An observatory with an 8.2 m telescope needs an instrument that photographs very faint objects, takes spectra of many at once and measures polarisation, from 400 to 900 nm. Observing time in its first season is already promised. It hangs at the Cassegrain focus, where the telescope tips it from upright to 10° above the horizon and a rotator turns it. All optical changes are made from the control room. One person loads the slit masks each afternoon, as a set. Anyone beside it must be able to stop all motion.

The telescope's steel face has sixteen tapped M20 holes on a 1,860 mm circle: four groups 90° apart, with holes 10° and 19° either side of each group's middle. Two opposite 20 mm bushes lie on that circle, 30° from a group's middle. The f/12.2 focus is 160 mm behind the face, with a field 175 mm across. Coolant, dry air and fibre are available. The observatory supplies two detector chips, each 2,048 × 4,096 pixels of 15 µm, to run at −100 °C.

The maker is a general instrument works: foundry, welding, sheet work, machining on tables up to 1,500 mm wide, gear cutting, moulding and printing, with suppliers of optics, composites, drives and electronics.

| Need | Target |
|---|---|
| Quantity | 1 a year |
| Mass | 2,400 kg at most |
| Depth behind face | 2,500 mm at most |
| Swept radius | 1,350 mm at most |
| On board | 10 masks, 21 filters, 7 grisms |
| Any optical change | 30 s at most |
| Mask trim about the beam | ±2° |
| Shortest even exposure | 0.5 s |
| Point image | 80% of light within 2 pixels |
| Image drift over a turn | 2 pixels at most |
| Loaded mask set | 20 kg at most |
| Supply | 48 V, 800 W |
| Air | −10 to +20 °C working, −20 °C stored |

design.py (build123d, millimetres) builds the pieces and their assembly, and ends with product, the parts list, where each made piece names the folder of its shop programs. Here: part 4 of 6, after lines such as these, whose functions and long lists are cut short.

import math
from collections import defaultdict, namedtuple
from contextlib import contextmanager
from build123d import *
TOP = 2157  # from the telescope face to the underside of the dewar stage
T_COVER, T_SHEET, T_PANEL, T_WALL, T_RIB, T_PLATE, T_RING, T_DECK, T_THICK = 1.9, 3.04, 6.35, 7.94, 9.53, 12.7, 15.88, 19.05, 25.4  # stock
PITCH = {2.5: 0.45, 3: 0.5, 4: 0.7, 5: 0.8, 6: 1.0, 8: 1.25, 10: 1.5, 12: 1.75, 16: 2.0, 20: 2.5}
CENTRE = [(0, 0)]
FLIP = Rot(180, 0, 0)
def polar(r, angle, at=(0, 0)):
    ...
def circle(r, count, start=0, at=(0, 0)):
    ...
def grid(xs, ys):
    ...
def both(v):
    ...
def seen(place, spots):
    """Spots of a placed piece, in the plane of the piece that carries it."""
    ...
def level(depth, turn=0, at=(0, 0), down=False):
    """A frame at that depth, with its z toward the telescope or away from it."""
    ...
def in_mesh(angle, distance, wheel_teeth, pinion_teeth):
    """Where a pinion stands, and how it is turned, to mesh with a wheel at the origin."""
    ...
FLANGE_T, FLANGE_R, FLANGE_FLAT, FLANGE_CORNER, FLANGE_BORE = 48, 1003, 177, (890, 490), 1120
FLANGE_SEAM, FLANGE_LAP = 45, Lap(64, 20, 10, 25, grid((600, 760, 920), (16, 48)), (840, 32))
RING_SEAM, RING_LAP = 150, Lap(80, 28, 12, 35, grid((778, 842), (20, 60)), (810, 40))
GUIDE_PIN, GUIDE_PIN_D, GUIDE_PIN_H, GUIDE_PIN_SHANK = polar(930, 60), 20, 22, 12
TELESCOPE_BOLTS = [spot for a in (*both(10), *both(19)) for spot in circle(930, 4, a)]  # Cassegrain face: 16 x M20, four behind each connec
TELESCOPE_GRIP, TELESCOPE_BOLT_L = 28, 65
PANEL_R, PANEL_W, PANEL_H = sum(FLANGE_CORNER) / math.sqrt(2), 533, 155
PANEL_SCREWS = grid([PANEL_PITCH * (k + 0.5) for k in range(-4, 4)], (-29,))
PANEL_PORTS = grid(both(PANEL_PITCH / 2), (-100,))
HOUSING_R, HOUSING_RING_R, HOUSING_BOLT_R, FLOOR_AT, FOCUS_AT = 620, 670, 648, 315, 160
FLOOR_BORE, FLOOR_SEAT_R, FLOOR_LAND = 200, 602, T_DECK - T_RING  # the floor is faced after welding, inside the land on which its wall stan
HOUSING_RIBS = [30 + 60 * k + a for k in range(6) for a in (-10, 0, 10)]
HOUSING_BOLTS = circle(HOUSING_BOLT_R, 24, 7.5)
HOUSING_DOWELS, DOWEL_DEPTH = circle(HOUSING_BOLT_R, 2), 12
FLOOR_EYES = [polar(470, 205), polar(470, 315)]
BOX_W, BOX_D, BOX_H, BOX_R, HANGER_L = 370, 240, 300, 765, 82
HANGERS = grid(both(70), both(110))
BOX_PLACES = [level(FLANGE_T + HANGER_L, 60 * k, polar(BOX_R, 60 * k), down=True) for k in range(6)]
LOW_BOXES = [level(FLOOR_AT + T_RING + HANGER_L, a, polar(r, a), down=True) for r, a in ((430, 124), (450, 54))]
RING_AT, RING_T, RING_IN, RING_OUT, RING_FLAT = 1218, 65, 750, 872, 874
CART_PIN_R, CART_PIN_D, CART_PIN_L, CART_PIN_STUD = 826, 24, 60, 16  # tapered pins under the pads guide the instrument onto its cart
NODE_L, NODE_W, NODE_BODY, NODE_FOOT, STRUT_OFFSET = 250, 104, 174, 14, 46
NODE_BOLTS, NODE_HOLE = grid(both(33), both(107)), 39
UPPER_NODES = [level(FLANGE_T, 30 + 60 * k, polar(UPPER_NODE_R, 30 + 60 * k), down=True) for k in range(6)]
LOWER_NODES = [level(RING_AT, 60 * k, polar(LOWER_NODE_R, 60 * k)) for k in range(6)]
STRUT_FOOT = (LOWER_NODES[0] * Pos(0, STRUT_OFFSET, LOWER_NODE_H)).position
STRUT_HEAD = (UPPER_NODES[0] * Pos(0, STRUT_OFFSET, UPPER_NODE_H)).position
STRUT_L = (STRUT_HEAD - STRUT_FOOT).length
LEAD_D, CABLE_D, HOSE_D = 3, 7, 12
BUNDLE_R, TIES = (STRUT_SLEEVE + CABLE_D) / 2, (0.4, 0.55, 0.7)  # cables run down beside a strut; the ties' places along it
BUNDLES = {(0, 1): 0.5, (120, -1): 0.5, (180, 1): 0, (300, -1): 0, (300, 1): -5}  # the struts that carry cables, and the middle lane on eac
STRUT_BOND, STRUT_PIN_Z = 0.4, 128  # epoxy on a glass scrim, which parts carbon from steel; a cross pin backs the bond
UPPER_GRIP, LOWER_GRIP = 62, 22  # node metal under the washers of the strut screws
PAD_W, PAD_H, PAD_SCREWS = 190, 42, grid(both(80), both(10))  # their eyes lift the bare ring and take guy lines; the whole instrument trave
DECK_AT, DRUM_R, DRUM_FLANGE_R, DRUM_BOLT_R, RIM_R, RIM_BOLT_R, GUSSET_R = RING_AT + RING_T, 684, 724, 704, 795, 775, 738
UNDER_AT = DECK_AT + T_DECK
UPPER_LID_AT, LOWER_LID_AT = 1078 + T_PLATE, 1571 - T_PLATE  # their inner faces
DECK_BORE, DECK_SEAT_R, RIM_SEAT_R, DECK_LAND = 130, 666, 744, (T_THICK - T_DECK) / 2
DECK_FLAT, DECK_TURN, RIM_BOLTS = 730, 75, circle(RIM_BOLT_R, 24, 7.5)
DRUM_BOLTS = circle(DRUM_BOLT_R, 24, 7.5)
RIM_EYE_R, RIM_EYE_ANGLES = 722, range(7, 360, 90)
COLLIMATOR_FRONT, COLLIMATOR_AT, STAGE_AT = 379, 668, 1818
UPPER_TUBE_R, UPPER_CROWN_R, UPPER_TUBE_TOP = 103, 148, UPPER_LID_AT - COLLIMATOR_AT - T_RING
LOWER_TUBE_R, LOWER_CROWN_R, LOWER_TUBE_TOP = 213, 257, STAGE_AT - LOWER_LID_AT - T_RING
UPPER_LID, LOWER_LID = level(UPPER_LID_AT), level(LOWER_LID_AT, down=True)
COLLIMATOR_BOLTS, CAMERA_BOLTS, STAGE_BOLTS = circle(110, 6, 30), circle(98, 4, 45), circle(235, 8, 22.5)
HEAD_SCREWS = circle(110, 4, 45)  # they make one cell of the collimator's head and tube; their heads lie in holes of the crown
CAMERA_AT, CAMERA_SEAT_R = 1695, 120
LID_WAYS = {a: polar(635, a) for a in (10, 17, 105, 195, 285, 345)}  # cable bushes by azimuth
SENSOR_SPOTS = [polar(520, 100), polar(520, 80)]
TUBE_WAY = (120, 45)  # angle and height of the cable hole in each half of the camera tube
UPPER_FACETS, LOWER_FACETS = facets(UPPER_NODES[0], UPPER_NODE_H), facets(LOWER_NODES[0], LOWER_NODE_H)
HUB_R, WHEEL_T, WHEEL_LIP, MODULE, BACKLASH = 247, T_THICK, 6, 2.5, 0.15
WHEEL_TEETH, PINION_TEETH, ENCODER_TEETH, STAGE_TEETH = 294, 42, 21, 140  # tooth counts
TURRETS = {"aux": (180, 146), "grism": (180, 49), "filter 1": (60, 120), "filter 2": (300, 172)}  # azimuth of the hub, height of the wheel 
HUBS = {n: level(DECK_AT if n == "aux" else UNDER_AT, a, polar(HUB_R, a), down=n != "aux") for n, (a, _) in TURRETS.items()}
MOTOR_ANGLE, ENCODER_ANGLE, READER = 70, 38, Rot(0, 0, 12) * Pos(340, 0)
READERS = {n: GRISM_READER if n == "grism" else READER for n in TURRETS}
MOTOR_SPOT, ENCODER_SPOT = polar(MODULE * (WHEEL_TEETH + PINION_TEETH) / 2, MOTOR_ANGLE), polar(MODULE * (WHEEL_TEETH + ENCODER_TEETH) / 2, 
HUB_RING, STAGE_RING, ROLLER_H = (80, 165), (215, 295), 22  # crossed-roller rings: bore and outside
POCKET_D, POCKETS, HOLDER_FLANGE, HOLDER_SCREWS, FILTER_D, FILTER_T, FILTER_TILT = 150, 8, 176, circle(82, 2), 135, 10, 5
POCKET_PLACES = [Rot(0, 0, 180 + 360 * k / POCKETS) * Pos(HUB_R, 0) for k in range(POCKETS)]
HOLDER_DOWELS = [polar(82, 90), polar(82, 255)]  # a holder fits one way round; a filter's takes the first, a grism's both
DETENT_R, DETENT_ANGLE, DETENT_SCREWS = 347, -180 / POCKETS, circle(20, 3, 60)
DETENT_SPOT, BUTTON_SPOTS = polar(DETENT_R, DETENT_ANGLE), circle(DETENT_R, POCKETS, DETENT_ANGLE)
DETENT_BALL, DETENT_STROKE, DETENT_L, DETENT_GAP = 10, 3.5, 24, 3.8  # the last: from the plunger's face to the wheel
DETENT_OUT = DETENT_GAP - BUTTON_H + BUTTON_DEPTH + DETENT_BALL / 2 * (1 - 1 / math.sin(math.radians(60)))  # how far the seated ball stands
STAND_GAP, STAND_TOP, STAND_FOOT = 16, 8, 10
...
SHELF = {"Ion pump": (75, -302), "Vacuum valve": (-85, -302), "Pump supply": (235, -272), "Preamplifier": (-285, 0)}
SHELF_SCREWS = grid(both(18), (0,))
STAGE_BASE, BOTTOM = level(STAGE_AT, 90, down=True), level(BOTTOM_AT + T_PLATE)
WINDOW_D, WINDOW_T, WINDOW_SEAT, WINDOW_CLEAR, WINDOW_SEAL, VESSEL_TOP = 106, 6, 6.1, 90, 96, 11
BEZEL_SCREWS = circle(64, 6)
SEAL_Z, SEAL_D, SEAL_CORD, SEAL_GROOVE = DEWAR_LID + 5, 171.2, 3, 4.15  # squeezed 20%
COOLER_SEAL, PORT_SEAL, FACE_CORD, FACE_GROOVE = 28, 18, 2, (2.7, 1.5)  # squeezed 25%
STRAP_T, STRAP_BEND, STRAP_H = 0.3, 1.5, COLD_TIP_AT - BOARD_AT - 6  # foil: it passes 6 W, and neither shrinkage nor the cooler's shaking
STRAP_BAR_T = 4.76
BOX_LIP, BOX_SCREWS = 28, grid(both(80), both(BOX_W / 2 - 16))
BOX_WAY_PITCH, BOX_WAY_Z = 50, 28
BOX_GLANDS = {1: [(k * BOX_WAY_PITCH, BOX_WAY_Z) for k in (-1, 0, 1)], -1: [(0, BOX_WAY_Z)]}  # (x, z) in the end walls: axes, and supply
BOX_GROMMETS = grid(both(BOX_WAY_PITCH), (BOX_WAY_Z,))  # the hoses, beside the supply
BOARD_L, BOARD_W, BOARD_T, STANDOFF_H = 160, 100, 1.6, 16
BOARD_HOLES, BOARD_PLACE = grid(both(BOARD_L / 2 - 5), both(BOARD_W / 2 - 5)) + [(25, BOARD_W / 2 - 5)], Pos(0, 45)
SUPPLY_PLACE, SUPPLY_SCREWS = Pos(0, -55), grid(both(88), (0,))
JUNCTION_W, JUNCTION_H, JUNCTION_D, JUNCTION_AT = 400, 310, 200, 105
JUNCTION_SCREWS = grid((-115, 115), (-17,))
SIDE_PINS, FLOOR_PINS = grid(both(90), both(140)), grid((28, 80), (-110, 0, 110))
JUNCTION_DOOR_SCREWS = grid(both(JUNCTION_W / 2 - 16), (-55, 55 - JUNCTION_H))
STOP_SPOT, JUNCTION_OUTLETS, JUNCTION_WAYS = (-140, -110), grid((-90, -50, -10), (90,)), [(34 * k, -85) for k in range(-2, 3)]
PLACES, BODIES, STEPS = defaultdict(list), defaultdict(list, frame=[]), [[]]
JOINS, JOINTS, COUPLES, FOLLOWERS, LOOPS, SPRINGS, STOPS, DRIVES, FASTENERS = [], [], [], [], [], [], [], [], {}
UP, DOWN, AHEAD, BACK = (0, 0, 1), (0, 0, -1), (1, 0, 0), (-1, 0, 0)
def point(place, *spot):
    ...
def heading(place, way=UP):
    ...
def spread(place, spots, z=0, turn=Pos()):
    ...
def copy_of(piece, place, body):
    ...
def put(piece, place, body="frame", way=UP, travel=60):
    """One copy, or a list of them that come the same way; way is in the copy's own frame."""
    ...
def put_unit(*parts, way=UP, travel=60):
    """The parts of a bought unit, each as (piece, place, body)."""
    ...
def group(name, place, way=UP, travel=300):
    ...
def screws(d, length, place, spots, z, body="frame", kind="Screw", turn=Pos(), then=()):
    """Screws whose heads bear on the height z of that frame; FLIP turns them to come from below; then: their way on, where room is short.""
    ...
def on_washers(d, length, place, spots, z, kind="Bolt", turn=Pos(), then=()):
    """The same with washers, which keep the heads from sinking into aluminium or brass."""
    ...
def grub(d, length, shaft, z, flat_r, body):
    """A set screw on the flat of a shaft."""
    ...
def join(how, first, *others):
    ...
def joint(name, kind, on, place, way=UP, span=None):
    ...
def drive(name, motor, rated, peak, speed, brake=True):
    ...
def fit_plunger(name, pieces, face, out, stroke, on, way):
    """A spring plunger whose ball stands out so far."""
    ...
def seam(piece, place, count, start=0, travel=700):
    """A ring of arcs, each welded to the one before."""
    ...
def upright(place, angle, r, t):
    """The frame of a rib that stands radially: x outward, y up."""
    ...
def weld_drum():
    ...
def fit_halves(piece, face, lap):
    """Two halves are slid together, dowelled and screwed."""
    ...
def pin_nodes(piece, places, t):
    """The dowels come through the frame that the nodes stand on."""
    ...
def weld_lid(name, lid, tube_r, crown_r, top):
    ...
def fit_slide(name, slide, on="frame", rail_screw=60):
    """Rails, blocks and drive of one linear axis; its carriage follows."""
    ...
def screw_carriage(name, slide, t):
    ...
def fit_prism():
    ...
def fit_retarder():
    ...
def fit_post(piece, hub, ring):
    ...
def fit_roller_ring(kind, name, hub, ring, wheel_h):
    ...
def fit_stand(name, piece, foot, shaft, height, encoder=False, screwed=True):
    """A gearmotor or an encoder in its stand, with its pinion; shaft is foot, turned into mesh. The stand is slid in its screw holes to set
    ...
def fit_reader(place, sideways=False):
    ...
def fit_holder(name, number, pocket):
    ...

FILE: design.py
def fit_turret(name):
    hub, height, title = HUBS[name], TURRETS[name][1], name.capitalize()
    fit_roller_ring("Hub", name, hub, HUB_RING, height)
    fit_reader(hub * READERS[name], sideways=name == "grism")
    mesh = lambda spot, angle, count: hub * in_mesh(angle, math.hypot(*spot), WHEEL_TEETH, count)
    counter = fit_stand(f"{name} encoder", f"{title} encoder stand", hub * Pos(*ENCODER_SPOT), mesh(ENCODER_SPOT, ENCODER_ANGLE, ENCODER_TEETH), height - STAND_GAP, True)[1]
    if name != "filter 2":
        pinion_drive = fit_stand(f"{name} pinion", f"{title} motor stand", hub * Pos(*MOTOR_SPOT), mesh(MOTOR_SPOT, MOTOR_ANGLE, PINION_TEETH), height - STAND_GAP)
    foot = hub * Pos(*DETENT_SPOT)
    with group(f"{name} detent", foot, UP, 20):
        put(f"{title} detent post", foot)
        detent = fit_plunger(f"{name} detent", ("Detent plunger", "Detent ball"), foot * Pos(0, 0, height - DETENT_GAP), DETENT_OUT, DETENT_STROKE, "frame", UP)
    screws(6, 20, foot, DETENT_SCREWS, STAND_FOOT)
    with group(f"{name} wheel", hub, UP, 300):
        wheel_name = put("Turret wheel", hub * Pos(0, 0, height), name)
        buttons = put("Ball button", spread(hub, BUTTON_SPOTS, height), name, DOWN, 12)
        pockets = [hub * Pos(0, 0, height + WHEEL_T) * p for p in POCKET_PLACES]
        pins = put("Dowel 4x12", [d for p in pockets for d in spread(p, HOLDER_DOWELS[:1 + (name == "grism")], -8)], name, travel=10)
        join("press", wheel_name, *buttons, *pins)
        for k, pocket in enumerate(pockets[:-1], 1):  # the eighth stays clear
            fit_holder(name, k, pocket)
        screws(4, 14, hub * Pos(0, 0, height + WHEEL_T), [s for p in POCKET_PLACES[:-1] for s in seen(p, HOLDER_SCREWS)], 4, name)
    FOLLOWERS.append({"joint": f"{name} detent", "between": [detent, *buttons], "toward": 1})
    screws(5, 16, hub, roller_screws(HUB_RING, True), height + WHEEL_T, name)
    joint(name, "hinge", "frame", hub)
    COUPLES.append({"follows": f"{name} encoder", "drive": name, "ratio": -WHEEL_TEETH / ENCODER_TEETH, "between": [counter, wheel_name]})
    if name != "filter 2":
        couple_turret(name, wheel_name, *pinion_drive)
    return wheel_name


def couple_turret(name, wheel_name, motor, gear, way=-1):
    COUPLES.append({"follows": f"{name} pinion", "drive": name, "ratio": way * WHEEL_TEETH / PINION_TEETH, "between": [gear, wheel_name]})
    drive(name, motor, 26, 40, 15)


SHUTTER_FACE = LOWER_LID * Pos(*SHUTTER_SPOT, T_PLATE) * FLIP


def fit_shutter():
    disc_z = LOWER_LID_AT + T_PLATE - SHUTTER_AT
    motor = put_unit(("Shutter motor", SHUTTER_FACE, "frame"), ("Shutter rotor", SHUTTER_FACE, "shutter"), way=DOWN, travel=300)
    screws(6, 25, SHUTTER_FACE, SHUTTER_SCREWS, T_PLATE)
    put("Shutter flag switch", LOWER_LID * Pos(*SHUTTER_FLAG, T_PLATE - disc_z + 2) * FLIP, travel=55)
    put("Thin nut M12", LOWER_LID * Pos(*SHUTTER_FLAG, T_PLATE), way=[(0, 0, 50), (-200, 45, 0)])
    put("Shutter hub", SHUTTER_FACE * Pos(0, 0, disc_z - SHUTTER_HUB_H), "shutter", travel=30)
    grub(5, 16, SHUTTER_FACE, disc_z - SHUTTER_HUB_H / 2, GEARMOTOR_SHAFT / 2 - 1, "shutter")
    put("Shutter disc", SHUTTER_FACE * Pos(0, 0, disc_z), "shutter", travel=10)
    screws(4, 14, SHUTTER_FACE, DISC_SCREWS, disc_z + T_COVER, "shutter")
    joint("shutter", "hinge", "frame", SHUTTER_FACE)
    drive("shutter", motor, 1, 1.5, 600, False)


def fit_lids(last_wheel):
    with group("upper lid", UPPER_LID):
        weld_lid("Upper", UPPER_LID, UPPER_TUBE_R, UPPER_CROWN_R, UPPER_TUBE_TOP)
        put("Plate grommet", spread(UPPER_LID, LID_WAYS.values()), way=DOWN, travel=25)
        put("Temperature sensor", spread(UPPER_LID, SENSOR_SPOTS, T_PLATE), travel=10)
        screws(4, 14, UPPER_LID, SENSOR_SPOTS, T_PLATE + 5)
    screws(12, 40, UPPER_LID, DRUM_BOLTS, T_PLATE, kind="Bolt")
    with group("lower lid", LOWER_LID):
        weld_lid("Lower", LOWER_LID, LOWER_TUBE_R, LOWER_CROWN_R, LOWER_TUBE_TOP)
        fit_shutter()
        shaft = HUBS["filter 2"] * in_mesh(MOTOR_ANGLE, math.hypot(*MOTOR_SPOT), WHEEL_TEETH, PINION_TEETH) * Pos(0, 0, LOWER_LID_AT - UNDER_AT) * FLIP
        couple_turret("filter 2", last_wheel, *fit_stand("filter 2 pinion", "Filter 2 motor stand", LID_MOTOR, shaft, LID_STAND_H, screwed=False), way=1)
        cover = LID_MOTOR * Pos(0, 0, -T_PLATE) * FLIP
        put("Motor cover", cover, travel=150)
        screws(6, 30, cover, COVER_SCREWS, 5)
    screws(12, 40, LOWER_LID, DRUM_BOLTS, T_PLATE, kind="Bolt")


def stack(numbers, way):
    """A group of lenses, or one alone, with the shims of its gel gaps."""
    names = []
    for before, n in zip((None, *numbers), numbers):
        if before and (upper := min(before, n)) in GELLED:
            put(f"Lens shim {2 * lens_seat(n)}", level(rim(upper + 1, FRONT)), way=way, travel=160)
        names.append(put(f"Lens {n}", level(rim(n, FRONT)), way=way, travel=160))
    return names

def retain(name):
    down = RETAINERS[name][2] == REAR
    put(f"{name} cushion", level(home(name, 0.5), down=down), travel=20)
    put(f"{name} retainer", level(home(name), down=down), travel=20)


def fit_cells():
    flange, after = level(COLLIMATOR_AT), lambda n: level(rim(n, REAR))
    with group("collimator", flange, UP, 450):
        put("Collimator tube", flange)
        put("Lens capsule", level(CAPSULE_AT), travel=70)
        join("glue", *stack((5, 4), UP))
        retain("Middle")
        stack((6, 7, 8), DOWN)
        retain("Rear")
        with group("collimator head", flange, UP, 60):
            put("Collimator head", flange)
            stack((3,), UP)
            put("Collimator spacer", after(2), travel=120)
            stack((2, 1), UP)
            retain("Front")
            for turn in (0, 180):
                put("Eye bolt M8", flange * Rot(0, 0, turn) * Pos(122, 0, HEAD_EYE_Z) * Rot(0, 90, 0), travel=15)
        screws(6, 25, flange, HEAD_SCREWS, 0, turn=FLIP)
    for spot in COLLIMATOR_BOLTS:
        on_washers(8, 50, flange, [spot], COLLIMATOR_AT - HEAD_FLANGE_AT, then=[(*spot, 0)])
    flange = level(CAMERA_AT)
    with group("camera", flange, DOWN, 300):
        put("Camera barrel", flange)
        stack((12,), UP)
        put("Camera spacer", after(11), travel=70)
        stack((11, 10, 9), UP)
        retain("Camera")
        put("Camera nose", flange, way=DOWN, travel=20)
        stack((13,), DOWN)
        put("Field spacer", after(13), way=DOWN)
        stack((14,), DOWN)
        retain("Field")
    on_washers(8, 25, flange, CAMERA_BOLTS, -14, turn=FLIP)


def fit_ring():
    under = level(DECK_AT)
    with group("middle ring", under, UP, 950):
        fit_halves("Ring segment", level(RING_AT, RING_SEAM, down=True), RING_LAP)
        for k in range(6):
            pad = under * Rot(0, 0, 60 * k) * Pos(RING_FLAT, 0, RING_T / 2) * ALONG_X
            put("Lifting pad", pad, travel=10)
            screws(6, 16, pad, PAD_SCREWS, T_PANEL)
            put("Eye bolt M16", pad * Pos(0, 0, T_PANEL), travel=30)
    for angle in RIM_EYE_ANGLES:
        put("Eye bolt M12", level(UNDER_AT + DECK_LAND, angle) * Pos(RIM_EYE_R, 0) * Rot(0, 0, 90) * FLIP, way=[(0, 0, 22), (0, 250, 0)])
    for turn in (0, 180):
        put("Deck rim", level(UNDER_AT, DECK_TURN + turn), way=(0, 1, 0), travel=150)
    screws(12, 40, level(UNDER_AT, down=True), RIM_BOLTS, 0, kind="Bolt")
    put("Cart pin", spread(level(DECK_AT, down=True), circle(CART_PIN_R, 6)), travel=20)


def fit_strut(number, foot, way, travel):
    with group(f"strut {number}", foot, way, travel):
        tube_name = put("Strut tube", foot)
        for end in (foot, foot * Pos(0, 0, STRUT_L) * FLIP):
            socket = put("Strut end", end, way=DOWN)
            join("glue", tube_name, socket)
            join("press", socket, put("Dowel 10x90", end * Pos(-45, 0, STRUT_PIN_Z) * ALONG_X, travel=95))


def beside_strut(foot_angle, side, lane, share):
    """A frame on the strut that rises from that lower node, counter-clockwise (1) or clockwise (-1): z along it, x toward a lane on its inner side."""
    foot, head = ((Rot(0, 0, foot_angle) * Pos(p.X, side * p.Y, p.Z)).position for p in (STRUT_FOOT, STRUT_HEAD))
    way, inward = (head - foot).normalized(), Vector(*polar(-1, foot_angle + 15 * side), 0)
    return Plane(foot + (head - foot) * share, inward - way * inward.dot(way), way).location * Rot(0, 0, 12 * lane)


def tie_cables():
    for (angle, side), lane in BUNDLES.items():
        strut = f"Strut tube-{(angle // 30 + (side > 0) - 1) % 12 + 1}"
        ties = [copy_of("Cable tie", beside_strut(angle, side, lane, share), "frame") for share in TIES]
        STEPS[-1].append({"put": ties, "in_place": "tied"})
        join("tie", strut, *ties)


def fit_truss():
    """The truss is closed as a ring of its own, since its strut screws go in from the backs of the nodes."""
    def fasten(side, k, end, grip, length):
        join("glue", f"{side} node-{k % 6 + 1}", put(f"{side} sleeve", end, way=DOWN, travel=grip + 60))
        on_washers(16, length, end, CENTRE, -grip, "Screw", FLIP)

    lower = lambda k, foot: fasten("Lower", k, foot, LOWER_GRIP, 55)
    upper = lambda k, foot: fasten("Upper", k, foot * Pos(0, 0, STRUT_L) * FLIP, UPPER_GRIP, 100)
    with group("truss", DECK, UP, 900):
        put("Lower node", LOWER_NODES[0])
        for k in range(6):
            rising, falling = LOWER_NODES[k] * LOWER_FACETS[0].location, LOWER_NODES[(k + 1) % 6] * LOWER_FACETS[1].location
            fit_strut(2 * k + 1, rising, UP, 20)
            lower(k, rising)
            put("Upper node", UPPER_NODES[k], way=tuple(-UPPER_FACETS[0].z_dir), travel=20)
            upper(k, rising)
            outward = Vector(*heading(falling.inverse(), (*polar(1, 60 * k + 45), 0)))
            fit_strut(2 * k + 2, falling, *((DOWN, 20) if k < 5 else ((outward.X, outward.Y, 0), 130)))
            upper(k, falling)
            if k < 5:
                put("Lower node", LOWER_NODES[k + 1], way=tuple(-LOWER_FACETS[1].z_dir), travel=20)
            lower(k + 1, falling)
    for place in LOWER_NODES:
        on_washers(16, 45, place, NODE_BOLTS, NODE_FOOT, then=[(220, 0, 0)])
    pin_nodes("Lower node", LOWER_NODES, RING_T)


def fit_mask_stage():
    on, top = "mask stage", FLOOR * Pos(0, 0, STAGE_H + WHEEL_T)
    fit_post("Mask post", FLOOR, STAGE_RING)
    fit_roller_ring("Stage", on, FLOOR, STAGE_RING, STAGE_H)
    motor, gear = fit_stand("mask pinion", "Mask motor stand", FLOOR * Pos(*STAGE_MOTOR_SPOT), FLOOR * in_mesh(180, -STAGE_MOTOR_SPOT[0], STAGE_TEETH, PINION_TEETH), STAGE_H - STAND_GAP)
    with group("stop fork", FLOOR, UP, 20):
        fork = put("Stop fork", FLOOR * Pos(0, STAGE_PIN[1] + T_DECK / 2) * Rot(90, 0, 0))
        put("Limit switch", FLOOR * Pos(*ZERO_SWITCH), travel=60)
        put("Thin nut M8", FLOOR * Pos(*ZERO_SWITCH[:2], FORK_FLOOR - FORK_BRIDGE) * FLIP, way=[(0, 0, 16), (0, 30, 0)])
        put("Spring anchor", FLOOR * Pos(*ANCHORS[0], SPRING_H - ANCHOR_L), travel=12)
    screws(6, 30, FLOOR, FORK_SCREWS, -T_RING, turn=FLIP)
    with group("mask table", FLOOR, UP, 60):
        table = put("Mask table", FLOOR * Pos(0, 0, STAGE_H), on)
        pin, stops = put("Dowel 12x50", top * Pos(*STAGE_PIN, -STAGE_PIN_L), on, DOWN, 30), put("Dowel 6x30", spread(top, MASK_STOPS, -16), on, travel=20)
        join("press", table, pin, *stops)
        put("Spring anchor", FLOOR * Pos(*ANCHORS[1], SPRING_H + ANCHOR_L) * FLIP, on, travel=12)
    screws(5, 16, top, roller_screws(STAGE_RING, True), 0, on)
    ends = [(FLOOR * Pos(*spot, SPRING_H)).position for spot in ANCHORS]
    spring = Plane((ends[0] + ends[1]) / 2, UP, ends[1] - ends[0]).location * Pos(0, 0, -SPRING_L / 2)
    SPRINGS.append({"copy": put("Stage spring", spring, way=(0, 1, 0), travel=30), "from": ["frame", point(spring)], "to": [on, point(spring, 0, 0, SPRING_L)]})
    datum, sprung = (top * Rot(0, 0, turn) * Pos(0, MASK_EDGE + slack) * Rot(90, 0, 0) for turn, slack in ((180, 0), (0, GUIDE_SLACK)))
    put("Mask guide", [datum, sprung], on, (0, 1, 0), 20)
    screws(5, 35, top, GUIDE_SCREWS, GUIDE_TOP, on)
    in_beam = fit_mask("mask", FLOOR * Pos(0, 0, MASK_H), "mask", AHEAD)
    for k, face in enumerate(spread(sprung, PLUNGERS, MASK_EDGE + GUIDE_SLACK - MASK_W / 2 - PLUNGER_GAP), 1):
        latch = fit_plunger(f"mask latch {k}", ("Ball plunger", "Plunger ball"), face, PLUNGER_GAP + NOTCH_DIP, PLUNGER_STROKE, on, DOWN)
        FOLLOWERS.append({"joint": f"mask latch {k}", "between": [latch, in_beam], "toward": 1})
    joint(on, "hinge", "frame", FLOOR, UP, both(STAGE_SWING))
    STOPS.extend({"joint": on, "at": at, "between": [pin, fork]} for at in both(STAGE_SWING))
    COUPLES.append({"follows": "mask pinion", "drive": on, "ratio": -STAGE_TEETH / PINION_TEETH, "between": [gear, table]})
    drive(on, motor, 12, 20, 5)
    return in_beam, stops[0]


def fit_mask_unit():
    fit_reader(FLOOR * MASK_READER)
    fit_slide("changer", CHANGER)
    plate = put("Changer carriage", CHANGER.carriage(), "changer")
    screw_carriage("changer", CHANGER, T_PLATE)
    foot = CHANGER.carriage() * Pos(0, 0, T_PLATE)
    join("press", plate, *put("Dowel 6x18", spread(foot, ARM_DOWELS, -9), "changer", travel=12))
    in_beam, pin = fit_mask_stage()
    with group("finger", foot, UP, 70):
        arm = put("Changer arm", foot * Pos(-T_DECK / 2, 0) * ALONG_X, "changer")
        join("press", arm, put("Dowel 8x50", foot * Pos(0, FINGER_TIP, FINGER_H) * Rot(-90, 0, 0), "changer", DOWN, 30))
    screws(6, 25, foot, ARM_SCREWS, ARM_FOOT, "changer")
    with group("elevator", FLOOR, UP, 400):
        put("Elevator column", COLUMN)
        fit_slide("elevator", ELEVATOR)
        put("Elevator carriage", ELEVATOR.carriage(), "elevator")
        screw_carriage("elevator", ELEVATOR, T_PLATE)
        put("Shoulder screw", spread(ELEVATOR.carriage(), STOCKER_HOOKS, T_PLATE - SHOULDER_SINK), "elevator", travel=20)
    screws(8, 35, FLOOR, COLUMN_SCREWS, -T_RING, turn=FLIP)
    back = fit_stocker()
    joint("mask", "slide", "mask stage", FLOOR * Pos(0, 0, MASK_H), AHEAD, (0, MASK_TRAVEL))
    LOOPS.append({"between": ["mask", "changer"], "type": "slot", "at": point(FLOOR, HOOK_X, 0, FOCUS_H - MASK_T / 2), "axis": [0, 0, 1], "along": [0, 1, 0]})
    STOPS.extend({"joint": "mask", "at": at, "between": [in_beam, stop]} for at, stop in ((0, pin), (MASK_TRAVEL, back)))


def fit_stocker():
    """It is loaded on the bench, lifted through the hatch with the elevator parked, and hung on its shoulder screws."""
    under = ELEVATOR.carriage() * Pos(0, 0, T_PLATE)
    with group("stocker", under, [(STOCKER_LIFT, 0, 0), (0, -STOCKER_SHIFT, 0), (-280, 0, 0)]):
        back = put("Stocker back", under, "elevator")
        magnets = put("Magnet strip", spread(under, MAGNET_SPOTS, T_PLATE - MAGNET_T), "elevator", travel=8)
        join("glue", back, *magnets)
        put("Mask key", under * Pos(0, 0, T_PLATE), "elevator", travel=8)
        screws(4, 16, under, MASK_KEY_SCREWS, 4.5, "elevator", turn=FLIP)
        for turn in (0, 180):
            put("Stocker comb", FLOOR * Pos(MASK_TRAVEL + (MASK_W - COMB_L) / 2, 0, ELEVATOR_H) * Rot(0, 0, turn) * Pos(0, MASK_EDGE) * Rot(90, 0, 0), "elevator", DOWN, 20)
        screws(4, 20, under, COMB_SCREWS, 4.5, "elevator", turn=FLIP)
        for k in set(range(MASKS)) - {MASK_SLOT}:
            join("magnet", fit_mask(f"mask {k + 1}", FLOOR * Pos(MASK_TRAVEL, 0, MASK_H + MASK_PITCH * (k - MASK_SLOT)), "elevator", BACK), *magnets)
    put("Thumb screw", spread(under, STOCKER_SCREWS, T_PLATE), "elevator", travel=25)
    hatch = level(FLOOR_AT + T_RING + T_COVER)
    put("Mask hatch", hatch, way=DOWN, travel=10)
    screws(5, 12, hatch, MASK_HATCH_SCREWS, 0, turn=FLIP)
    return back


def fit_mask(name, place, body, way):
    with group(name, place, way, MASK_W + 10):
        frame = put("Mask frame", place, body)
        join("press", frame, *put("Dowel 3x6", spread(place, SHEET_PINS), body, travel=8))
        put("Slit mask", place * Pos(0, 0, MASK_T), body, travel=5)
        put("Mask shim", spread(place, SHEET_SCREWS, MASK_T), body, travel=5)
        put("Mask clamp ring", place * Pos(0, 0, MASK_T + SHEET_SHIM), body, travel=5)
        screws(3, 5, place, SHEET_SCREWS, MASK_T + SHEET_SHIM + SHEET_RING_T, body, "Button screw")
    return frame


def fit_manifold(place, on_stems):
    put_unit(("Coolant manifold", place, "frame"), *[(on_stems, p, "frame") for p in spread(place, grid(both(28), (0,)), 100)], travel=20)
    screws(6, 20, place, MANIFOLD_SCREWS, 8)


def clinch(sheet, place, spots, z, way=UP):
    """Clinch nuts on the side of a sheet that looks toward -z."""
    join("press", sheet, *put("Clinch nut", spread(place, spots, z, FLIP), way=way, travel=5))


def fit_glands(places, t):
    put("Cable gland", places, travel=12)
    put("Gland nut", [p * Pos(0, 0, -t) * FLIP for p in places], travel=10)


def fit_box(number, top, rack=False):
    put("Hanger", spread(top, HANGERS, -HANGER_L), travel=20)
    with group(f"box {number}", top, UP, 20):
        chassis = put("Box chassis", top)
        clinch(chassis, top, BOX_SCREWS, BOX_H - T_COVER - T_SHEET, [(0, 0, 5), (BOX_D, 0, 0)])
        clinch(chassis, top * SUPPLY_PLACE, SUPPLY_SCREWS, 0)
        put("Sheet grommet", [top * Pos(x, T_SHEET - BOX_W / 2, z) * Rot(90, 0, 0) for x, z in BOX_GROMMETS], way=DOWN, travel=10)
        for side, spots in BOX_GLANDS.items():
            fit_glands([top * Pos(x, side * BOX_W / 2, z) * Rot(-90 * side, 0, 0) for x, z in spots], T_SHEET)
        cooled = top * SUPPLY_PLACE * Pos(0, 0, T_SHEET)
        put("Cold plate", cooled, travel=20)
        put("VME rack" if rack else "Power supply", cooled * Pos(0, 0, 14), travel=20)
        screws(4, 22, cooled, SUPPLY_SCREWS, 16)
        if not rack:
            board = top * BOARD_PLACE
            join("press", chassis, *put("Standoff", spread(board, BOARD_HOLES), way=DOWN, travel=20))
            put("Drive board", board * Pos(0, 0, STANDOFF_H), travel=20)
            screws(3, 12, board, BOARD_HOLES, STANDOFF_H + BOARD_T)
    screws(8, 100, top, HANGERS, T_SHEET)
    web = top * Pos(0, 0, BOX_H) * FLIP
    for side, half in (("outer", web), ("inner", web * Rot(0, 0, 180))):
        with group(f"{side} cover {number}", top, UP, BOX_H + 5):
            cover, wall = put("Box cover", half), half * Pos(BOX_D / 2 - T_COVER, 0, BOX_H / 2) * Rot(0, -90, 0)
            join("glue", cover, put("Floor insulation", half * Pos(0, 0, T_COVER), travel=10), put("Insulation", wall, travel=10))
            for pins in (spread(half, FLOOR_PINS, 0, FLIP), spread(wall, SIDE_PINS, -T_COVER, FLIP)):
                join("snap", cover, *put("Insulation pin", pins, travel=14))
    screws(4, 8, web, BOX_SCREWS, 0, kind="Button screw", turn=FLIP)


PANELS = [level(0, 45 + 90 * k) * Pos(PANEL_R, 0) * ALONG_X for k in range(4)]
JUNCTION = PANELS[3] * Pos(0, -JUNCTION_AT, T_PANEL)
JUNCTION_DOOR = JUNCTION * Pos(0, -JUNCTION_H / 2, JUNCTION_D) * FLIP


def fit_flange():
    with group("flange", FLOOR, UP, 700):
        halves = fit_halves("Flange half", level(0, FLANGE_SEAM, down=True), FLANGE_LAP)
        for half, piece, turn in zip(halves, ("Round guide pin", "Diamond guide pin"), (0, 180)):
            x, y = seen(level(0, FLANGE_SEAM + turn, down=True), [GUIDE_PIN])[0]
            join("press", half, put(piece, level(0, math.degrees(math.atan2(y, x)), (x, y)), travel=20))
        for half, dowel_name in zip(halves, put("Dowel 8x25", spread(level(FLANGE_T - DOWEL_DEPTH, down=True), HOUSING_DOWELS), travel=15)):
            join("press", half, dowel_name)
        with group("mask housing", FLOOR, DOWN, 320):
            floor, ring = put("Housing floor", level(FLOOR_AT + T_RING)), level(FLANGE_T + T_PLATE)
            land = FLOOR * Pos(0, 0, FLOOR_LAND)
            walls = seam("Housing wall", land, 2, 0, 40)
            join("weld", floor, *walls)
            top_ring = put("Housing ring", ring)
            join("weld", top_ring, *walls)
            for angle in HOUSING_RIBS:
                join("weld", put("Housing rib", upright(land, angle, HOUSING_R, T_WALL), way=AHEAD), walls[angle > 180], top_ring)
            put("Eye bolt M16", spread(level(FLOOR_AT + T_RING), FLOOR_EYES, 0, FLIP), travel=30)
            put("Floor grommet", level(FLOOR_AT + T_RING) * Pos(*FLOOR_WAY), way=DOWN, travel=25)
            fit_mask_unit()
            fit_manifold(FLANGE_MANIFOLD, "Flow gauge")
            sleeve = level(FLOOR_AT + T_RING, down=True)
            put("Light sleeve", sleeve, travel=20)
            screws(4, 14, sleeve, SLEEVE_SCREWS, 5)
        screws(10, 35, ring, HOUSING_BOLTS, 0, turn=FLIP)
        for panel in PANELS:
            put("Connector panel", panel, travel=20)
            screws(8, 20, panel, PANEL_SCREWS, T_PANEL)
        for piece, panel in (("Power inlet", PANELS[0]), ("Fibre inlet", PANELS[1]), ("Coolant coupler", PANELS[2])):
            put(piece, spread(panel, PANEL_PORTS, T_PANEL), travel=20)
            put("Panel nut", spread(panel, PANEL_PORTS, 0, FLIP), travel=10)
        put("Air inlet", PANELS[2] * Pos(*AIR_INLET, T_PANEL), travel=20)
        put("Thin nut M8", PANELS[2] * Pos(*AIR_INLET) * FLIP, travel=12)
        for number, top in enumerate(BOX_PLACES + LOW_BOXES, 1):
            fit_box(number, top, rack=top is LOW_BOXES[0])
    for place in UPPER_NODES:
        on_washers(16, 45, place, NODE_BOLTS, NODE_FOOT, then=[(85, 0, 0), (0, 0, 200), (250, 0, 0)])
    pin_nodes("Upper node", UPPER_NODES, FLANGE_T)
    relay = JUNCTION * Pos(0, -JUNCTION_H / 2, T_SHEET)
    with group("junction box", JUNCTION, UP, 20):
        box = put("Junction box", JUNCTION)
        clinch(box, JUNCTION, JUNCTION_DOOR_SCREWS, JUNCTION_D - T_COVER - T_SHEET)
        clinch(box, relay, SUPPLY_SCREWS, -T_SHEET)
    screws(8, 20, JUNCTION, JUNCTION_SCREWS, T_SHEET)
    put("Nut M8", spread(JUNCTION, JUNCTION_SCREWS, -T_PANEL, FLIP), travel=14)
    put("Sheet grommet", spread(JUNCTION, JUNCTION_WAYS, T_SHEET, FLIP), way=DOWN, travel=220)
    put("Safety relay", relay, travel=220)
    screws(4, 8, relay, SUPPLY_SCREWS, 2, kind="Button screw")
    with group("junction door", JUNCTION, UP, JUNCTION_D + 5):
        put("Junction door", JUNCTION_DOOR)
        put("Stop button", JUNCTION * Pos(*STOP_SPOT, JUNCTION_D), travel=45)
        put("Button nut", JUNCTION * Pos(*STOP_SPOT, JUNCTION_D - T_COVER) * FLIP, travel=45)
        fit_glands([JUNCTION_DOOR * Pos(x, JUNCTION_H / 2, z) * Rot(-90, 0, 0) for x, z in JUNCTION_OUTLETS], T_COVER)
    screws(4, 8, JUNCTION, JUNCTION_DOOR_SCREWS, JUNCTION_D, kind="Button screw")


DEWAR_BASE = level(CARRIER_AT)


def fit_dewar(on="focus"):
    under, inside = level(CARRIER_AT + T_PLATE, down=True), DEWAR_BASE * Pos(0, 0, DEWAR_LID + LID_SPIGOT)
    carrier = put("Dewar carrier", level(CARRIER_AT + T_PLATE), on)
    flange = level(CARRIER_AT + T_PLATE)
    bushes = put("Ball bushing", spread(DEWAR_BASE, SHAFTS), on, travel=BUSH_L)
    screws(5, 20, DEWAR_BASE, [(x + u, y + v) for x, y in SHAFTS for u, v in BUSH_SCREWS], 8, on)
    put("Limit switch", flange * Pos(*FOCUS_SWITCH, -SWITCH_OUT) * FLIP, on, travel=36)
    put("Thin nut M8", flange * Pos(*FOCUS_SWITCH) * FLIP, on, travel=16)
    nut, spindle = put_unit(("Focus ball nut", under * Pos(*FOCUS_SPOT), on), ("Focus ball screw", level(BOTTOM_AT - FOCUS_HEAD_H, 0, FOCUS_SPOT), "focus screw"), travel=50)  # the nut never leaves its screw
    screws(4, 20, under * Pos(*FOCUS_SPOT), NUT_SCREWS, 8, on)
    bumper = put("Bumper", flange * Pos(*FOCUS_BUMPER) * FLIP, on, travel=5)
    join("glue", bumper, carrier)
    put("Dewar lid", DEWAR_BASE, on, travel=10)
    screws(5, 25, flange, DEWAR_SCREWS, 0, on, turn=FLIP)
    put("Dewar seal", DEWAR_BASE * Pos(0, 0, SEAL_Z), on, travel=12)
    put("Cooler seal", DEWAR_BASE * Pos(0, 0, -FACE_GROOVE[1] / 2), on, DOWN, 10)
    put("Port seal", spread(DEWAR_BASE, PORTS, -FACE_GROOVE[1] / 2), on, DOWN, 10)
    cooler = put("Stirling cooler", DEWAR_BASE, on, DOWN, 80)
    screws(4, 16, DEWAR_BASE, COOLER_SCREWS, -8, on, turn=FLIP)
    join("clamp", put("Cooler clip", flange * Pos(*COOLER_CLIP), on, (0, 1, 0), 180), cooler)
    screws(6, 20, DEWAR_BASE, [COOLER_CLIP], 0, on)
    put("Vacuum port", DEWAR_BASE * Pos(*PORTS[1]) * FLIP, on, travel=30)
    put("Feedthrough", DEWAR_BASE * Pos(*PORTS[0]) * FLIP, on, travel=30)
    put("Cold post", spread(inside, COLD_POSTS), on, travel=12)
    put("Cold strap", level(COLD_TIP_AT), on, travel=10)
    put("Wide washer", level(COLD_TIP_AT - STRAP_T), on, travel=5)
    screws(4, 8, level(COLD_TIP_AT), CENTRE, STRAP_T + 1, on, "Bolt")
    put("Strap bar", level(BOARD_AT + 6 + STRAP_T + STRAP_BAR_T), on, AHEAD, 20)
    with group("mosaic", DEWAR_BASE, UP, 20):
        board = put("Motherboard", level(BOARD_AT + 6), on)
        for y in both(CCD_PITCH / 2):
            spacer_name = put("CCD spacer", level(BOARD_AT, 0, (0, y)), on, travel=10)
            join("glue", spacer_name, board, put("CCD", level(CCD_AT + 1, 0, (0, y)), on, travel=10))
        for piece, spot in (("Heater", (HEATER_X, 0)), ("Platinum sensor", PT100_SPOT), ("Getter", GETTER_SPOT)):
            join("glue", put(piece, level(BOARD_AT + 6, 0, spot, down=True), on, travel=10), board)
    screws(3, 12, level(BOARD_AT), COLD_POSTS + STRAP_SCREWS, 0, on)
    put("Dewar vessel", DEWAR_BASE * Pos(0, 0, DEWAR_LID), on, travel=90)
    screws(4, 20, DEWAR_BASE, LID_SCREWS, 0, on, turn=FLIP)
    put("Window seal", level(DEWAR_AT + WINDOW_SEAT + FACE_GROOVE[1] / 2), on, travel=10)
    put("Dewar window", level(DEWAR_AT + WINDOW_SEAT), on, travel=10)
    put("Window bezel", level(DEWAR_AT), on, travel=10)
    screws(3, 8, level(DEWAR_AT), BEZEL_SCREWS, T_COVER, on, "Button screw")
    return nut, spindle, bushes[0], bumper

def fit_stage():
    put("Stage base", STAGE_BASE, travel=150)
    screws(10, 35, STAGE_BASE, STAGE_BOLTS, T_DECK)
    baffle = put("Light baffle", STAGE_BASE * Pos(0, 0, T_DECK), travel=120)
    screws(4, 16, STAGE_BASE, BAFFLE_SCREWS, T_DECK + 5)
    join("glue", baffle, put("Felt ring", STAGE_BASE * Pos(0, 0, T_DECK + BAFFLE_L), travel=10))
    fit_manifold(STAGE_MANIFOLD, "Handwheel")
    fit_slide("dewar y", DEWAR_Y)
    put("Cross plate", DEWAR_Y.carriage(), "dewar y")
    screw_carriage("dewar y", DEWAR_Y, T_DECK)
    fit_slide("dewar x", DEWAR_X, "dewar y")
    on, floor = "dewar x", level(BOTTOM_AT)
    with group("dewar table", STAGE_BASE, UP, 40):
        put("Dewar table", DEWAR_X.carriage(), on)
        put("Dewar hood", level(TABLE_AT), on, travel=10)
        screws(4, 16, level(TABLE_AT), HOOD_SCREWS, 5, on)
        put("Air nozzle", level(AIR_AT) * Pos(HOOD_R + 5, 0) * ALONG_X, on, travel=10)
        for k, place in enumerate(WALL_PLACES, 1):
            wall = floor * place * Rot(0, 0, 180) * Rot(90, 0, 0)
            with group(f"focus wall {k}", wall, (0, -1, 0), 20):
                put("Focus wall", wall, on)
                put("Focus rib", [wall * Pos(x + (T_PLATE - T_DECK) / 2, 0, T_DECK) * Rot(0, -90, 0) for x in RIB_X], on, AHEAD, 10)
                screws(5, 30, wall, grid([x - T_DECK / 2 for x in RIB_X], RIB_SCREW_Y), 0, on, turn=FLIP)
        screws(6, 30, level(TABLE_AT), ALL_WALL_SCREWS, 0, on)
    screw_carriage(on, DEWAR_X, T_DECK)
    head = floor * Pos(*FOCUS_SPOT)
    with group("focus unit", floor, DOWN, 220):  # built on the bench, and hung from the walls as a whole
        nut, spindle, bush, bumper = fit_dewar()
        shafts = put("Focus shaft", spread(floor, SHAFTS), on, UP, 125)
        motor = put_unit(("Focus motor", head, on), ("Focus motor sleeve", head, "focus screw"), way=DOWN, travel=40)  # pressed on, with the screw's far end on the anvil
        join("press", spindle, motor[1])
        with group("bottom plate", floor, DOWN, 100):
            put("Bottom plate", level(BOTTOM_AT, down=True), on)
            for name, spot in SHELF.items():
                clamp = [("Pump clamp", floor * Pos(spot[0] - 85, spot[1], 36) * Rot(0, -90, 0), on)] if name == "Ion pump" else []
                put_unit((name, floor * Pos(*spot), on), *clamp, travel=20)
                screws(5, 16, floor * Pos(*spot), SHELF_SCREWS, 5.5 - T_PLATE, on, turn=FLIP)
        screws(5, 16, head, FOCUS_MOTOR_SCREWS, 5.5 - T_PLATE, on, turn=FLIP)
        screws(6, 20, floor, SHAFTS, 6.5 - T_PLATE, on, turn=FLIP)
    screws(6, 20, floor, ALL_WALL_SCREWS, 6.5 - T_PLATE, on, turn=FLIP)
    joint("focus", "slide", on, head, UP, both(FOCUS_TRAVEL))
    joint("focus screw", "hinge", on, head)
    COUPLES.append({"follows": "focus screw", "drive": "focus", "ratio": -360 / LEAD, "between": [spindle, nut], "unit": True})
    STOPS.extend([{"joint": "focus", "at": FOCUS_TRAVEL, "between": [bush, shafts[0]]}, {"joint": "focus", "at": -FOCUS_TRAVEL, "between": [bumper, motor[0]]}])
    drive("focus", motor, 800, 1200, 0.5, False)  # 0.5 um a step, counted from the switch near the lower stop; the worm holds it


def build():
    weld_drum()
    put("Diaphragm", level(UNDER_AT + T_COVER), way=DOWN, travel=240)
    screws(4, 8, level(UNDER_AT + T_COVER), DIAPHRAGM_SCREWS, 0, kind="Button screw", turn=FLIP)
    for name, hub in HUBS.items():
        fit_post(f"{name.capitalize()} post", hub, HUB_RING)
    fit_prism()
    fit_retarder()
    fit_lids([fit_turret(name) for name in TURRETS][-1])
    fit_cells()
    fit_ring()
    fit_truss()
    fit_flange()
    fit_stage()
    tie_cables()
    on_washers(20, TELESCOPE_BOLT_L, level(0, FLANGE_SEAM, down=True), TELESCOPE_BOLTS, TELESCOPE_GRIP)


def copies(piece, shape):
    return [place * shape for place in PLACES[piece]]


def thread(d, spots, z0, z1, male=False, pitch=None):
    return [{"male": male, "d": d, "pitch": pitch or PITCH[d], "from": [x, y, z0], "to": [x, y, z1]} for x, y in spots]


def cell_thread(d, flange_at, start, end, male=False):
    return thread(d, CENTRE, flange_at - start, flange_at - end, male, CELL_PITCH)


# ---------------------------------------------------------------- cables and hoses
# 48 V, 2 x 20 A  from the telescope, by the two power inlets, to the fuses and the contactor in the junction box.
#   Through the contactor, which the stop button drops: seven drive boxes, each on its own cable with a serial pair. The brakes then fall in.
#   Past the contactor: the VME rack, and three cables to the stage for Stirling cooler, ion pump supply and preamplifier.
#   The preamplifier box clocks, biases and digitises the two CCDs, and holds them at -100 C by the platinum sensor and the heater (9 W at most).
#   Its fibre brings the clock patterns from the rack and takes the pixels back: 34 MB a frame.
# 24 V, 8 A       from the converter in each drive box to its board: three stepper drivers (2.2 A, set to each motor's current; 0.8 W of loss at 1.4 A), three brake switches, the sensors' supply.
#   Each driver has its own enable and fault line: it is off while its brake holds, and a fault drops the brake.
# 5 V, 1 A        from the regulator on each board: controller, line driver, potentiometers, barcode readers.
# One cable for each axis carries phases, brake and sensors; limit switches, encoder and reader join it at the motor's socket.
#   Box 1: dewar y and dewar x (two limit switches each), focus (one switch)
#   Box 2: filter 1 (encoder, reader), prism (two limit switches)
#   Box 3: grism (encoder, reader), two temperature sensors
#   Box 4: mask stage (zero switch), changer (two limit switches, mask reader), elevator (two limit switches)
#   Box 5: aux (encoder, reader)
#   Box 6: filter 2, its encoder and reader, shutter (flag switch)
#   Box 8: retarder (two limit switches); half-wave and quarter-wave (a potentiometer and an index switch each), through the carriage's terminal box
#   Box 7: the VME rack, with fibres to the preamplifier and the telescope, and the serial lines to the junction box
# Coolant runs in one loop: coupler, flange manifold, the eight cold plates, flange manifold, stage manifold, cooler, stage manifold, coupler.
#   2 l/min carry off 800 W at a rise of 6 K. The hoses are listed as cables, and the ways inside the bought units are left out
# Dry air runs in a 4 mm tube from its inlet beside the coolant couplers, along their hoses, to the dewar's hood.
# Glands grip the cables at the boxes, and spare ones are plugged. The black sealant in the lids' bushes is left out
CABLES, BOXES = [], dict(enumerate(BOX_PLACES + LOW_BOXES, 1))
DARK, PALE, RED = "black rubber", "#d8d4c8 plastic", "#b01c28 rubber"


def spot_in(place, *spot):
    return (place * Pos(*spot)).position


def near(r, angle, depth):
    return Vector(*polar(r, angle), TOP - depth)


def over(x, y, depth):
    return Vector(x, y, TOP - depth)


def round_to(r, start, end, depth):
    count = max(1, math.ceil(abs(end - start) / 20))
    return [near(r, start + (end - start) * k / count, depth) for k in range(count + 1)]


def rounded(corners, radius):
    """Straight runs with round corners, as points with their directions."""
    ways = [(b - a).normalized() for a, b in zip(corners, corners[1:])]
    needs = [0] + [radius * math.tan(math.radians(u.get_angle(v)) / 2) for u, v in zip(ways, ways[1:])] + [0]
    shares = [min(1, (b - a).length / (m + n + 1e-6)) for a, b, m, n in zip(corners, corners[1:], needs, needs[1:])]
    points = [(corners[0], ways[0])]
    for k, corner in enumerate(corners[1:-1], 1):
        reach = needs[k] * min(shares[k - 1:k + 1])
        points += [(corner - ways[k - 1] * reach, ways[k - 1]), (corner + ways[k] * reach, ways[k])]
    points.append((corners[-1], ways[-1]))
    return [p for p, after in zip(points, points[1:]) if (p[0] - after[0]).length > 3] + points[-1:]


def lay(d, finish, corners, body="frame", then=(), bend=6):
    """bend: the radius of corners, in diameters. then: a body and the corners on it, which a free loop leads to."""
    runs = [(body, corners)] + ([then] if then else [])
    through = [[on, [round(v, 1) + 0 for v in p], [round(v, 3) + 0 for v in way]] for on, run in runs for p, way in rounded(run, bend * d)]
    CABLES.append({"d": d, "finish": finish, "through": through})


def inside(place, *spots):
    return [spot_in(place, *s) for s in spots]


def from_board(number, slot, aside=0):
    """From a board's terminals out of its box; slot is -1, 0 or 1."""
    x = slot * BOX_WAY_PITCH + aside
    inward = [(x / 5 - 112, BOX_W / 2 + 62, 120)] if number < 7 else []
    return inside(BOXES[number], (x, spot_in(BOARD_PLACE, 0, BOARD_W / 2 - 8).Y, BOX_WAY_Z - 7), (x, 140, BOX_WAY_Z), (x, BOX_W / 2 + 64, BOX_WAY_Z), *inward)


def down_strut(foot_angle, side, lane, top=0.8, low=0.22):
    return [spot_in(beside_strut(foot_angle, side, lane, share), BUNDLE_R, 0, 0) for share in (top, low)]


def through_lid(angle, aside, height):
    """Down through a bush of the upper lid, to that height over the central plate."""
    x, y = polar(aside, angle, LID_WAYS[angle])
    return [over(x, y, UPPER_LID_AT - 80), over(x, y, DECK_AT - height)]


def past_drum(angle):
    return [near(RING_OUT + 22, angle, RING_AT - 40), near(RING_OUT + 18, angle, UNDER_AT), near(GUSSET_R + 5, angle, 1450), near(GUSSET_R + 5, angle, 1630), near(470, angle, 1735)]


def to_stepper(slide):
    return inside(slide.place * slide.bracket, *[(-BRACKET_L - STEPPER_L - gap, 0, AXIS_H) for gap in (50, 0)])


def wire_slide(slide, body="frame"):
    y, z = SENSOR_SPOT
    back, side, socket = SWITCH_L - SWITCH_OUT, BRACKET_W / 2 + 3, 10 - BRACKET_L - STEPPER_L
    home = lambda dz: [(-BRACKET_L + 15, side, AXIS_H + dz), (socket, side, AXIS_H + dz), (socket, 15, AXIS_H + dz)]
    here, far = slide.place * slide.bracket, slide.span + back
    lay(LEAD_D, DARK, inside(here, (-back, y, z), (-back - 12, y, z), (-back - 12, side, AXIS_H + 10), *home(2)), body, bend=4)
    lay(LEAD_D, DARK, inside(here, (far, y, z), (far + 14, y, z), (far + 14, side, 2), (0, side, 2), *home(-2)), body, bend=4)


def to_gearmotor(foot, height, aside=0):
    rear = height - STAND_TOP - GEARMOTOR_L
    return inside(foot, (aside, 0, rear - 32), (aside, 0, rear))


def to_encoder(name, aside=0):
    rear = TURRETS[name][1] - STAND_GAP - STAND_TOP - ENCODER_L
    return inside(HUBS[name] * Pos(*ENCODER_SPOT), (aside, 0, min(rear - 24, -T_DECK - 16)), (aside, 0, rear))


def to_turret(name, aside=0):
    return to_gearmotor(HUBS[name] * Pos(*MOTOR_SPOT), TURRETS[name][1] - STAND_GAP, aside)


def wire_drum():
    for name, hub in HUBS.items():
        lay(LEAD_D, PALE, inside(hub * READERS[name], (16, 0, 11), (*READER_WAY, 11), (*READER_WAY, -T_DECK - 16)) + to_encoder(name, -8), bend=4)
        if name != "filter 2":
            lay(LEAD_D, PALE, to_encoder(name, 8)[::-1] + to_turret(name, 7))
    lay(CABLE_D, DARK, from_board(2, 0) + down_strut(0, 1, 0) + through_lid(17, 0, 77) + to_turret("filter 1"))
    lay(CABLE_D, DARK, from_board(2, 1) + down_strut(0, 1, 1, low=0.35) + through_lid(345, 4, 10) + [over(420, -430, DECK_AT - 10), over(160, -430, DECK_AT - 10)] + to_stepper(PRISM))
    lay(CABLE_D, DARK, from_board(3, 0) + down_strut(120, -1, 0) + through_lid(105, 0, 148) + to_turret("grism"))
    lay(CABLE_D, PALE, from_board(5, 0) + down_strut(180, 1, 0) + through_lid(195, 0, -93) + [near(625, 210, DECK_AT + 93)] + to_turret("aux"))
    lay(CABLE_D, PALE, from_board(6, -1) + down_strut(300, -1, 1) + through_lid(285, 0, 40) + to_encoder("filter 2", 8))
    lay(CABLE_D, DARK, from_board(8, -1) + [near(470, 5, 700)] + through_lid(345, -4, AXIS_H) + [over(480, -390, DECK_AT - AXIS_H)] + to_stepper(RETARDER))
    top = RETARDER.carriage() * Pos(0, 0, T_PLATE)
    box = top * TERMINALS
    for slot, aside in enumerate(both(4)):
        lay(CABLE_D, DARK, from_board(8, slot) + through_lid(10, aside, 160) + [over(610 + aside, 50, DECK_AT - 160)], then=("retarder", inside(box, (-45, -25 - aside, 62), (0, -aside, 62), (0, -aside, 30))))
    for k, plate in enumerate(spread(top, PLATE_SPOTS)):
        motor, pot, lane = plate * Pos(*WORM_SPOT, WORM_H) * Pos(-WORM_WALL - 44, 0), plate * Pos(*polar(POT_R, POT_ANGLE)), 14 + 8 * k
        lay(LEAD_D, PALE, inside(motor, (0, 0, 0), (-14, 0, 0)) + inside(box, *([(25, 30, 12), (25, 14, 12)] if k else [(-190, 0, 12), (-40, 0, 12)])), "retarder", bend=4)
        lay(LEAD_D, PALE, inside(pot, (0, 19, 2), (0, 36 + 8 * k, 2)) + inside(box, (lane, 289 + 8 * k, 2), (lane, 110, 2), (8 * k - 8, 80, 2), (8 * k - 8, 14, 8)), "retarder", bend=4)
        lay(LEAD_D, PALE, inside(plate * INDEX, (4, 0, 9), (18, 0, 9)) + inside(box, *([(223, 0, 9), (40, 0, 9)] if k else [(8, 90, 9), (8, 14, 9)])), "retarder", bend=4)
    for slot, spot in zip(both(1), SENSOR_SPOTS):
        lay(6, PALE, from_board(3, slot) + down_strut(120, -1, 1.5 * slot) + inside(UPPER_LID * Pos(*spot, T_PLATE), (0, 60, 3), (0, 12, 3)))
    ring = RING_AT - CABLE_D / 2
    lay(CABLE_D, DARK, from_board(6, 0) + down_strut(300, -1, 0, low=0.15) + [near(742, 290, ring - 30)] + round_to(758, 282, 256, ring) + [near(738, 240, ring - 8), near(760, 226, ring)]
        + past_drum(230.5)[:2] + [near(GUSSET_R + 8, 236, 1420), near(GUSSET_R + 5, 237, 1630), near(620, 246, 1745)] + inside(LID_MOTOR, (0, 0, -195), (0, 0, LID_STAND_H - STAND_TOP - GEARMOTOR_L)))
    way = LOWER_LID * Rot(0, 0, 30 + TUBE_WAY[0]) * Pos(0, 0, T_PLATE + TUBE_WAY[1])
    motor = lambda dz: [spot_in(way, 170, 0, dz), spot_in(way, 170, 0, dz) + Vector(-2, 42, 0)]
    lay(CABLE_D, PALE, from_board(6, 1) + down_strut(300, -1, -1, low=0.12) + [near(745, 296, 1130), near(780, 308, 1150)] + past_drum(310)[:4] + [near(420, 308, 1655)] + round_to(330, 290, 225, 1655) + [spot_in(way, 300, 0, 2)] + motor(2))
    lay(LEAD_D, PALE, inside(LOWER_LID * Pos(*SHUTTER_FLAG), (0, 0, SHUTTER_AT - LOWER_LID_AT + 52), (0, 0, 54)) + [spot_in(way, 245, 0, -4)] + motor(-4))
    for slide in (PRISM, RETARDER):
        wire_slide(slide)


def wire_mask_unit():
    under = FLOOR_AT + T_RING + 45
    down = lambda slot, aside=0: from_board(4, slot, aside) + inside(BOXES[4], (10 * slot + aside - 115, 240, 246))
    up = lambda aside, height: [over(FLOOR_WAY[0] + aside, FLOOR_WAY[1], depth) for depth in (under, FLOOR_AT - height)]
    lay(CABLE_D, DARK, down(-1) + to_gearmotor(FLOOR * Pos(*STAGE_MOTOR_SPOT), STAGE_H - STAND_GAP))
    lay(CABLE_D, DARK, down(0) + up(-3, AXIS_H) + to_stepper(CHANGER))
    lay(CABLE_D, DARK, down(1) + round_to(350, 185, 305, under - 25) + [over(440, -240, 380), over(520, -140, 490)] + to_stepper(ELEVATOR))
    lay(LEAD_D, PALE, down(0, 5) + up(4, 11) + [over(FLOOR_WAY[0] + 4, -200, FLOOR_AT - 11)] + inside(FLOOR * MASK_READER, (0, -100, 11), (0, -24, 11)))
    x, y, z = ZERO_SWITCH
    lay(LEAD_D, PALE, inside(FLOOR, (x, y, z - SWITCH_L), (x, y, 36), (x, -192, 36), (-300, -192, 20), (FLOOR_WAY[0] + 2, FLOOR_WAY[1] - 5, 20), (FLOOR_WAY[0] + 2, FLOOR_WAY[1] - 5, -110))
        + to_gearmotor(FLOOR * Pos(*STAGE_MOTOR_SPOT), STAGE_H - STAND_GAP, 7), bend=4)
    for slide in (CHANGER, ELEVATOR):
        wire_slide(slide)
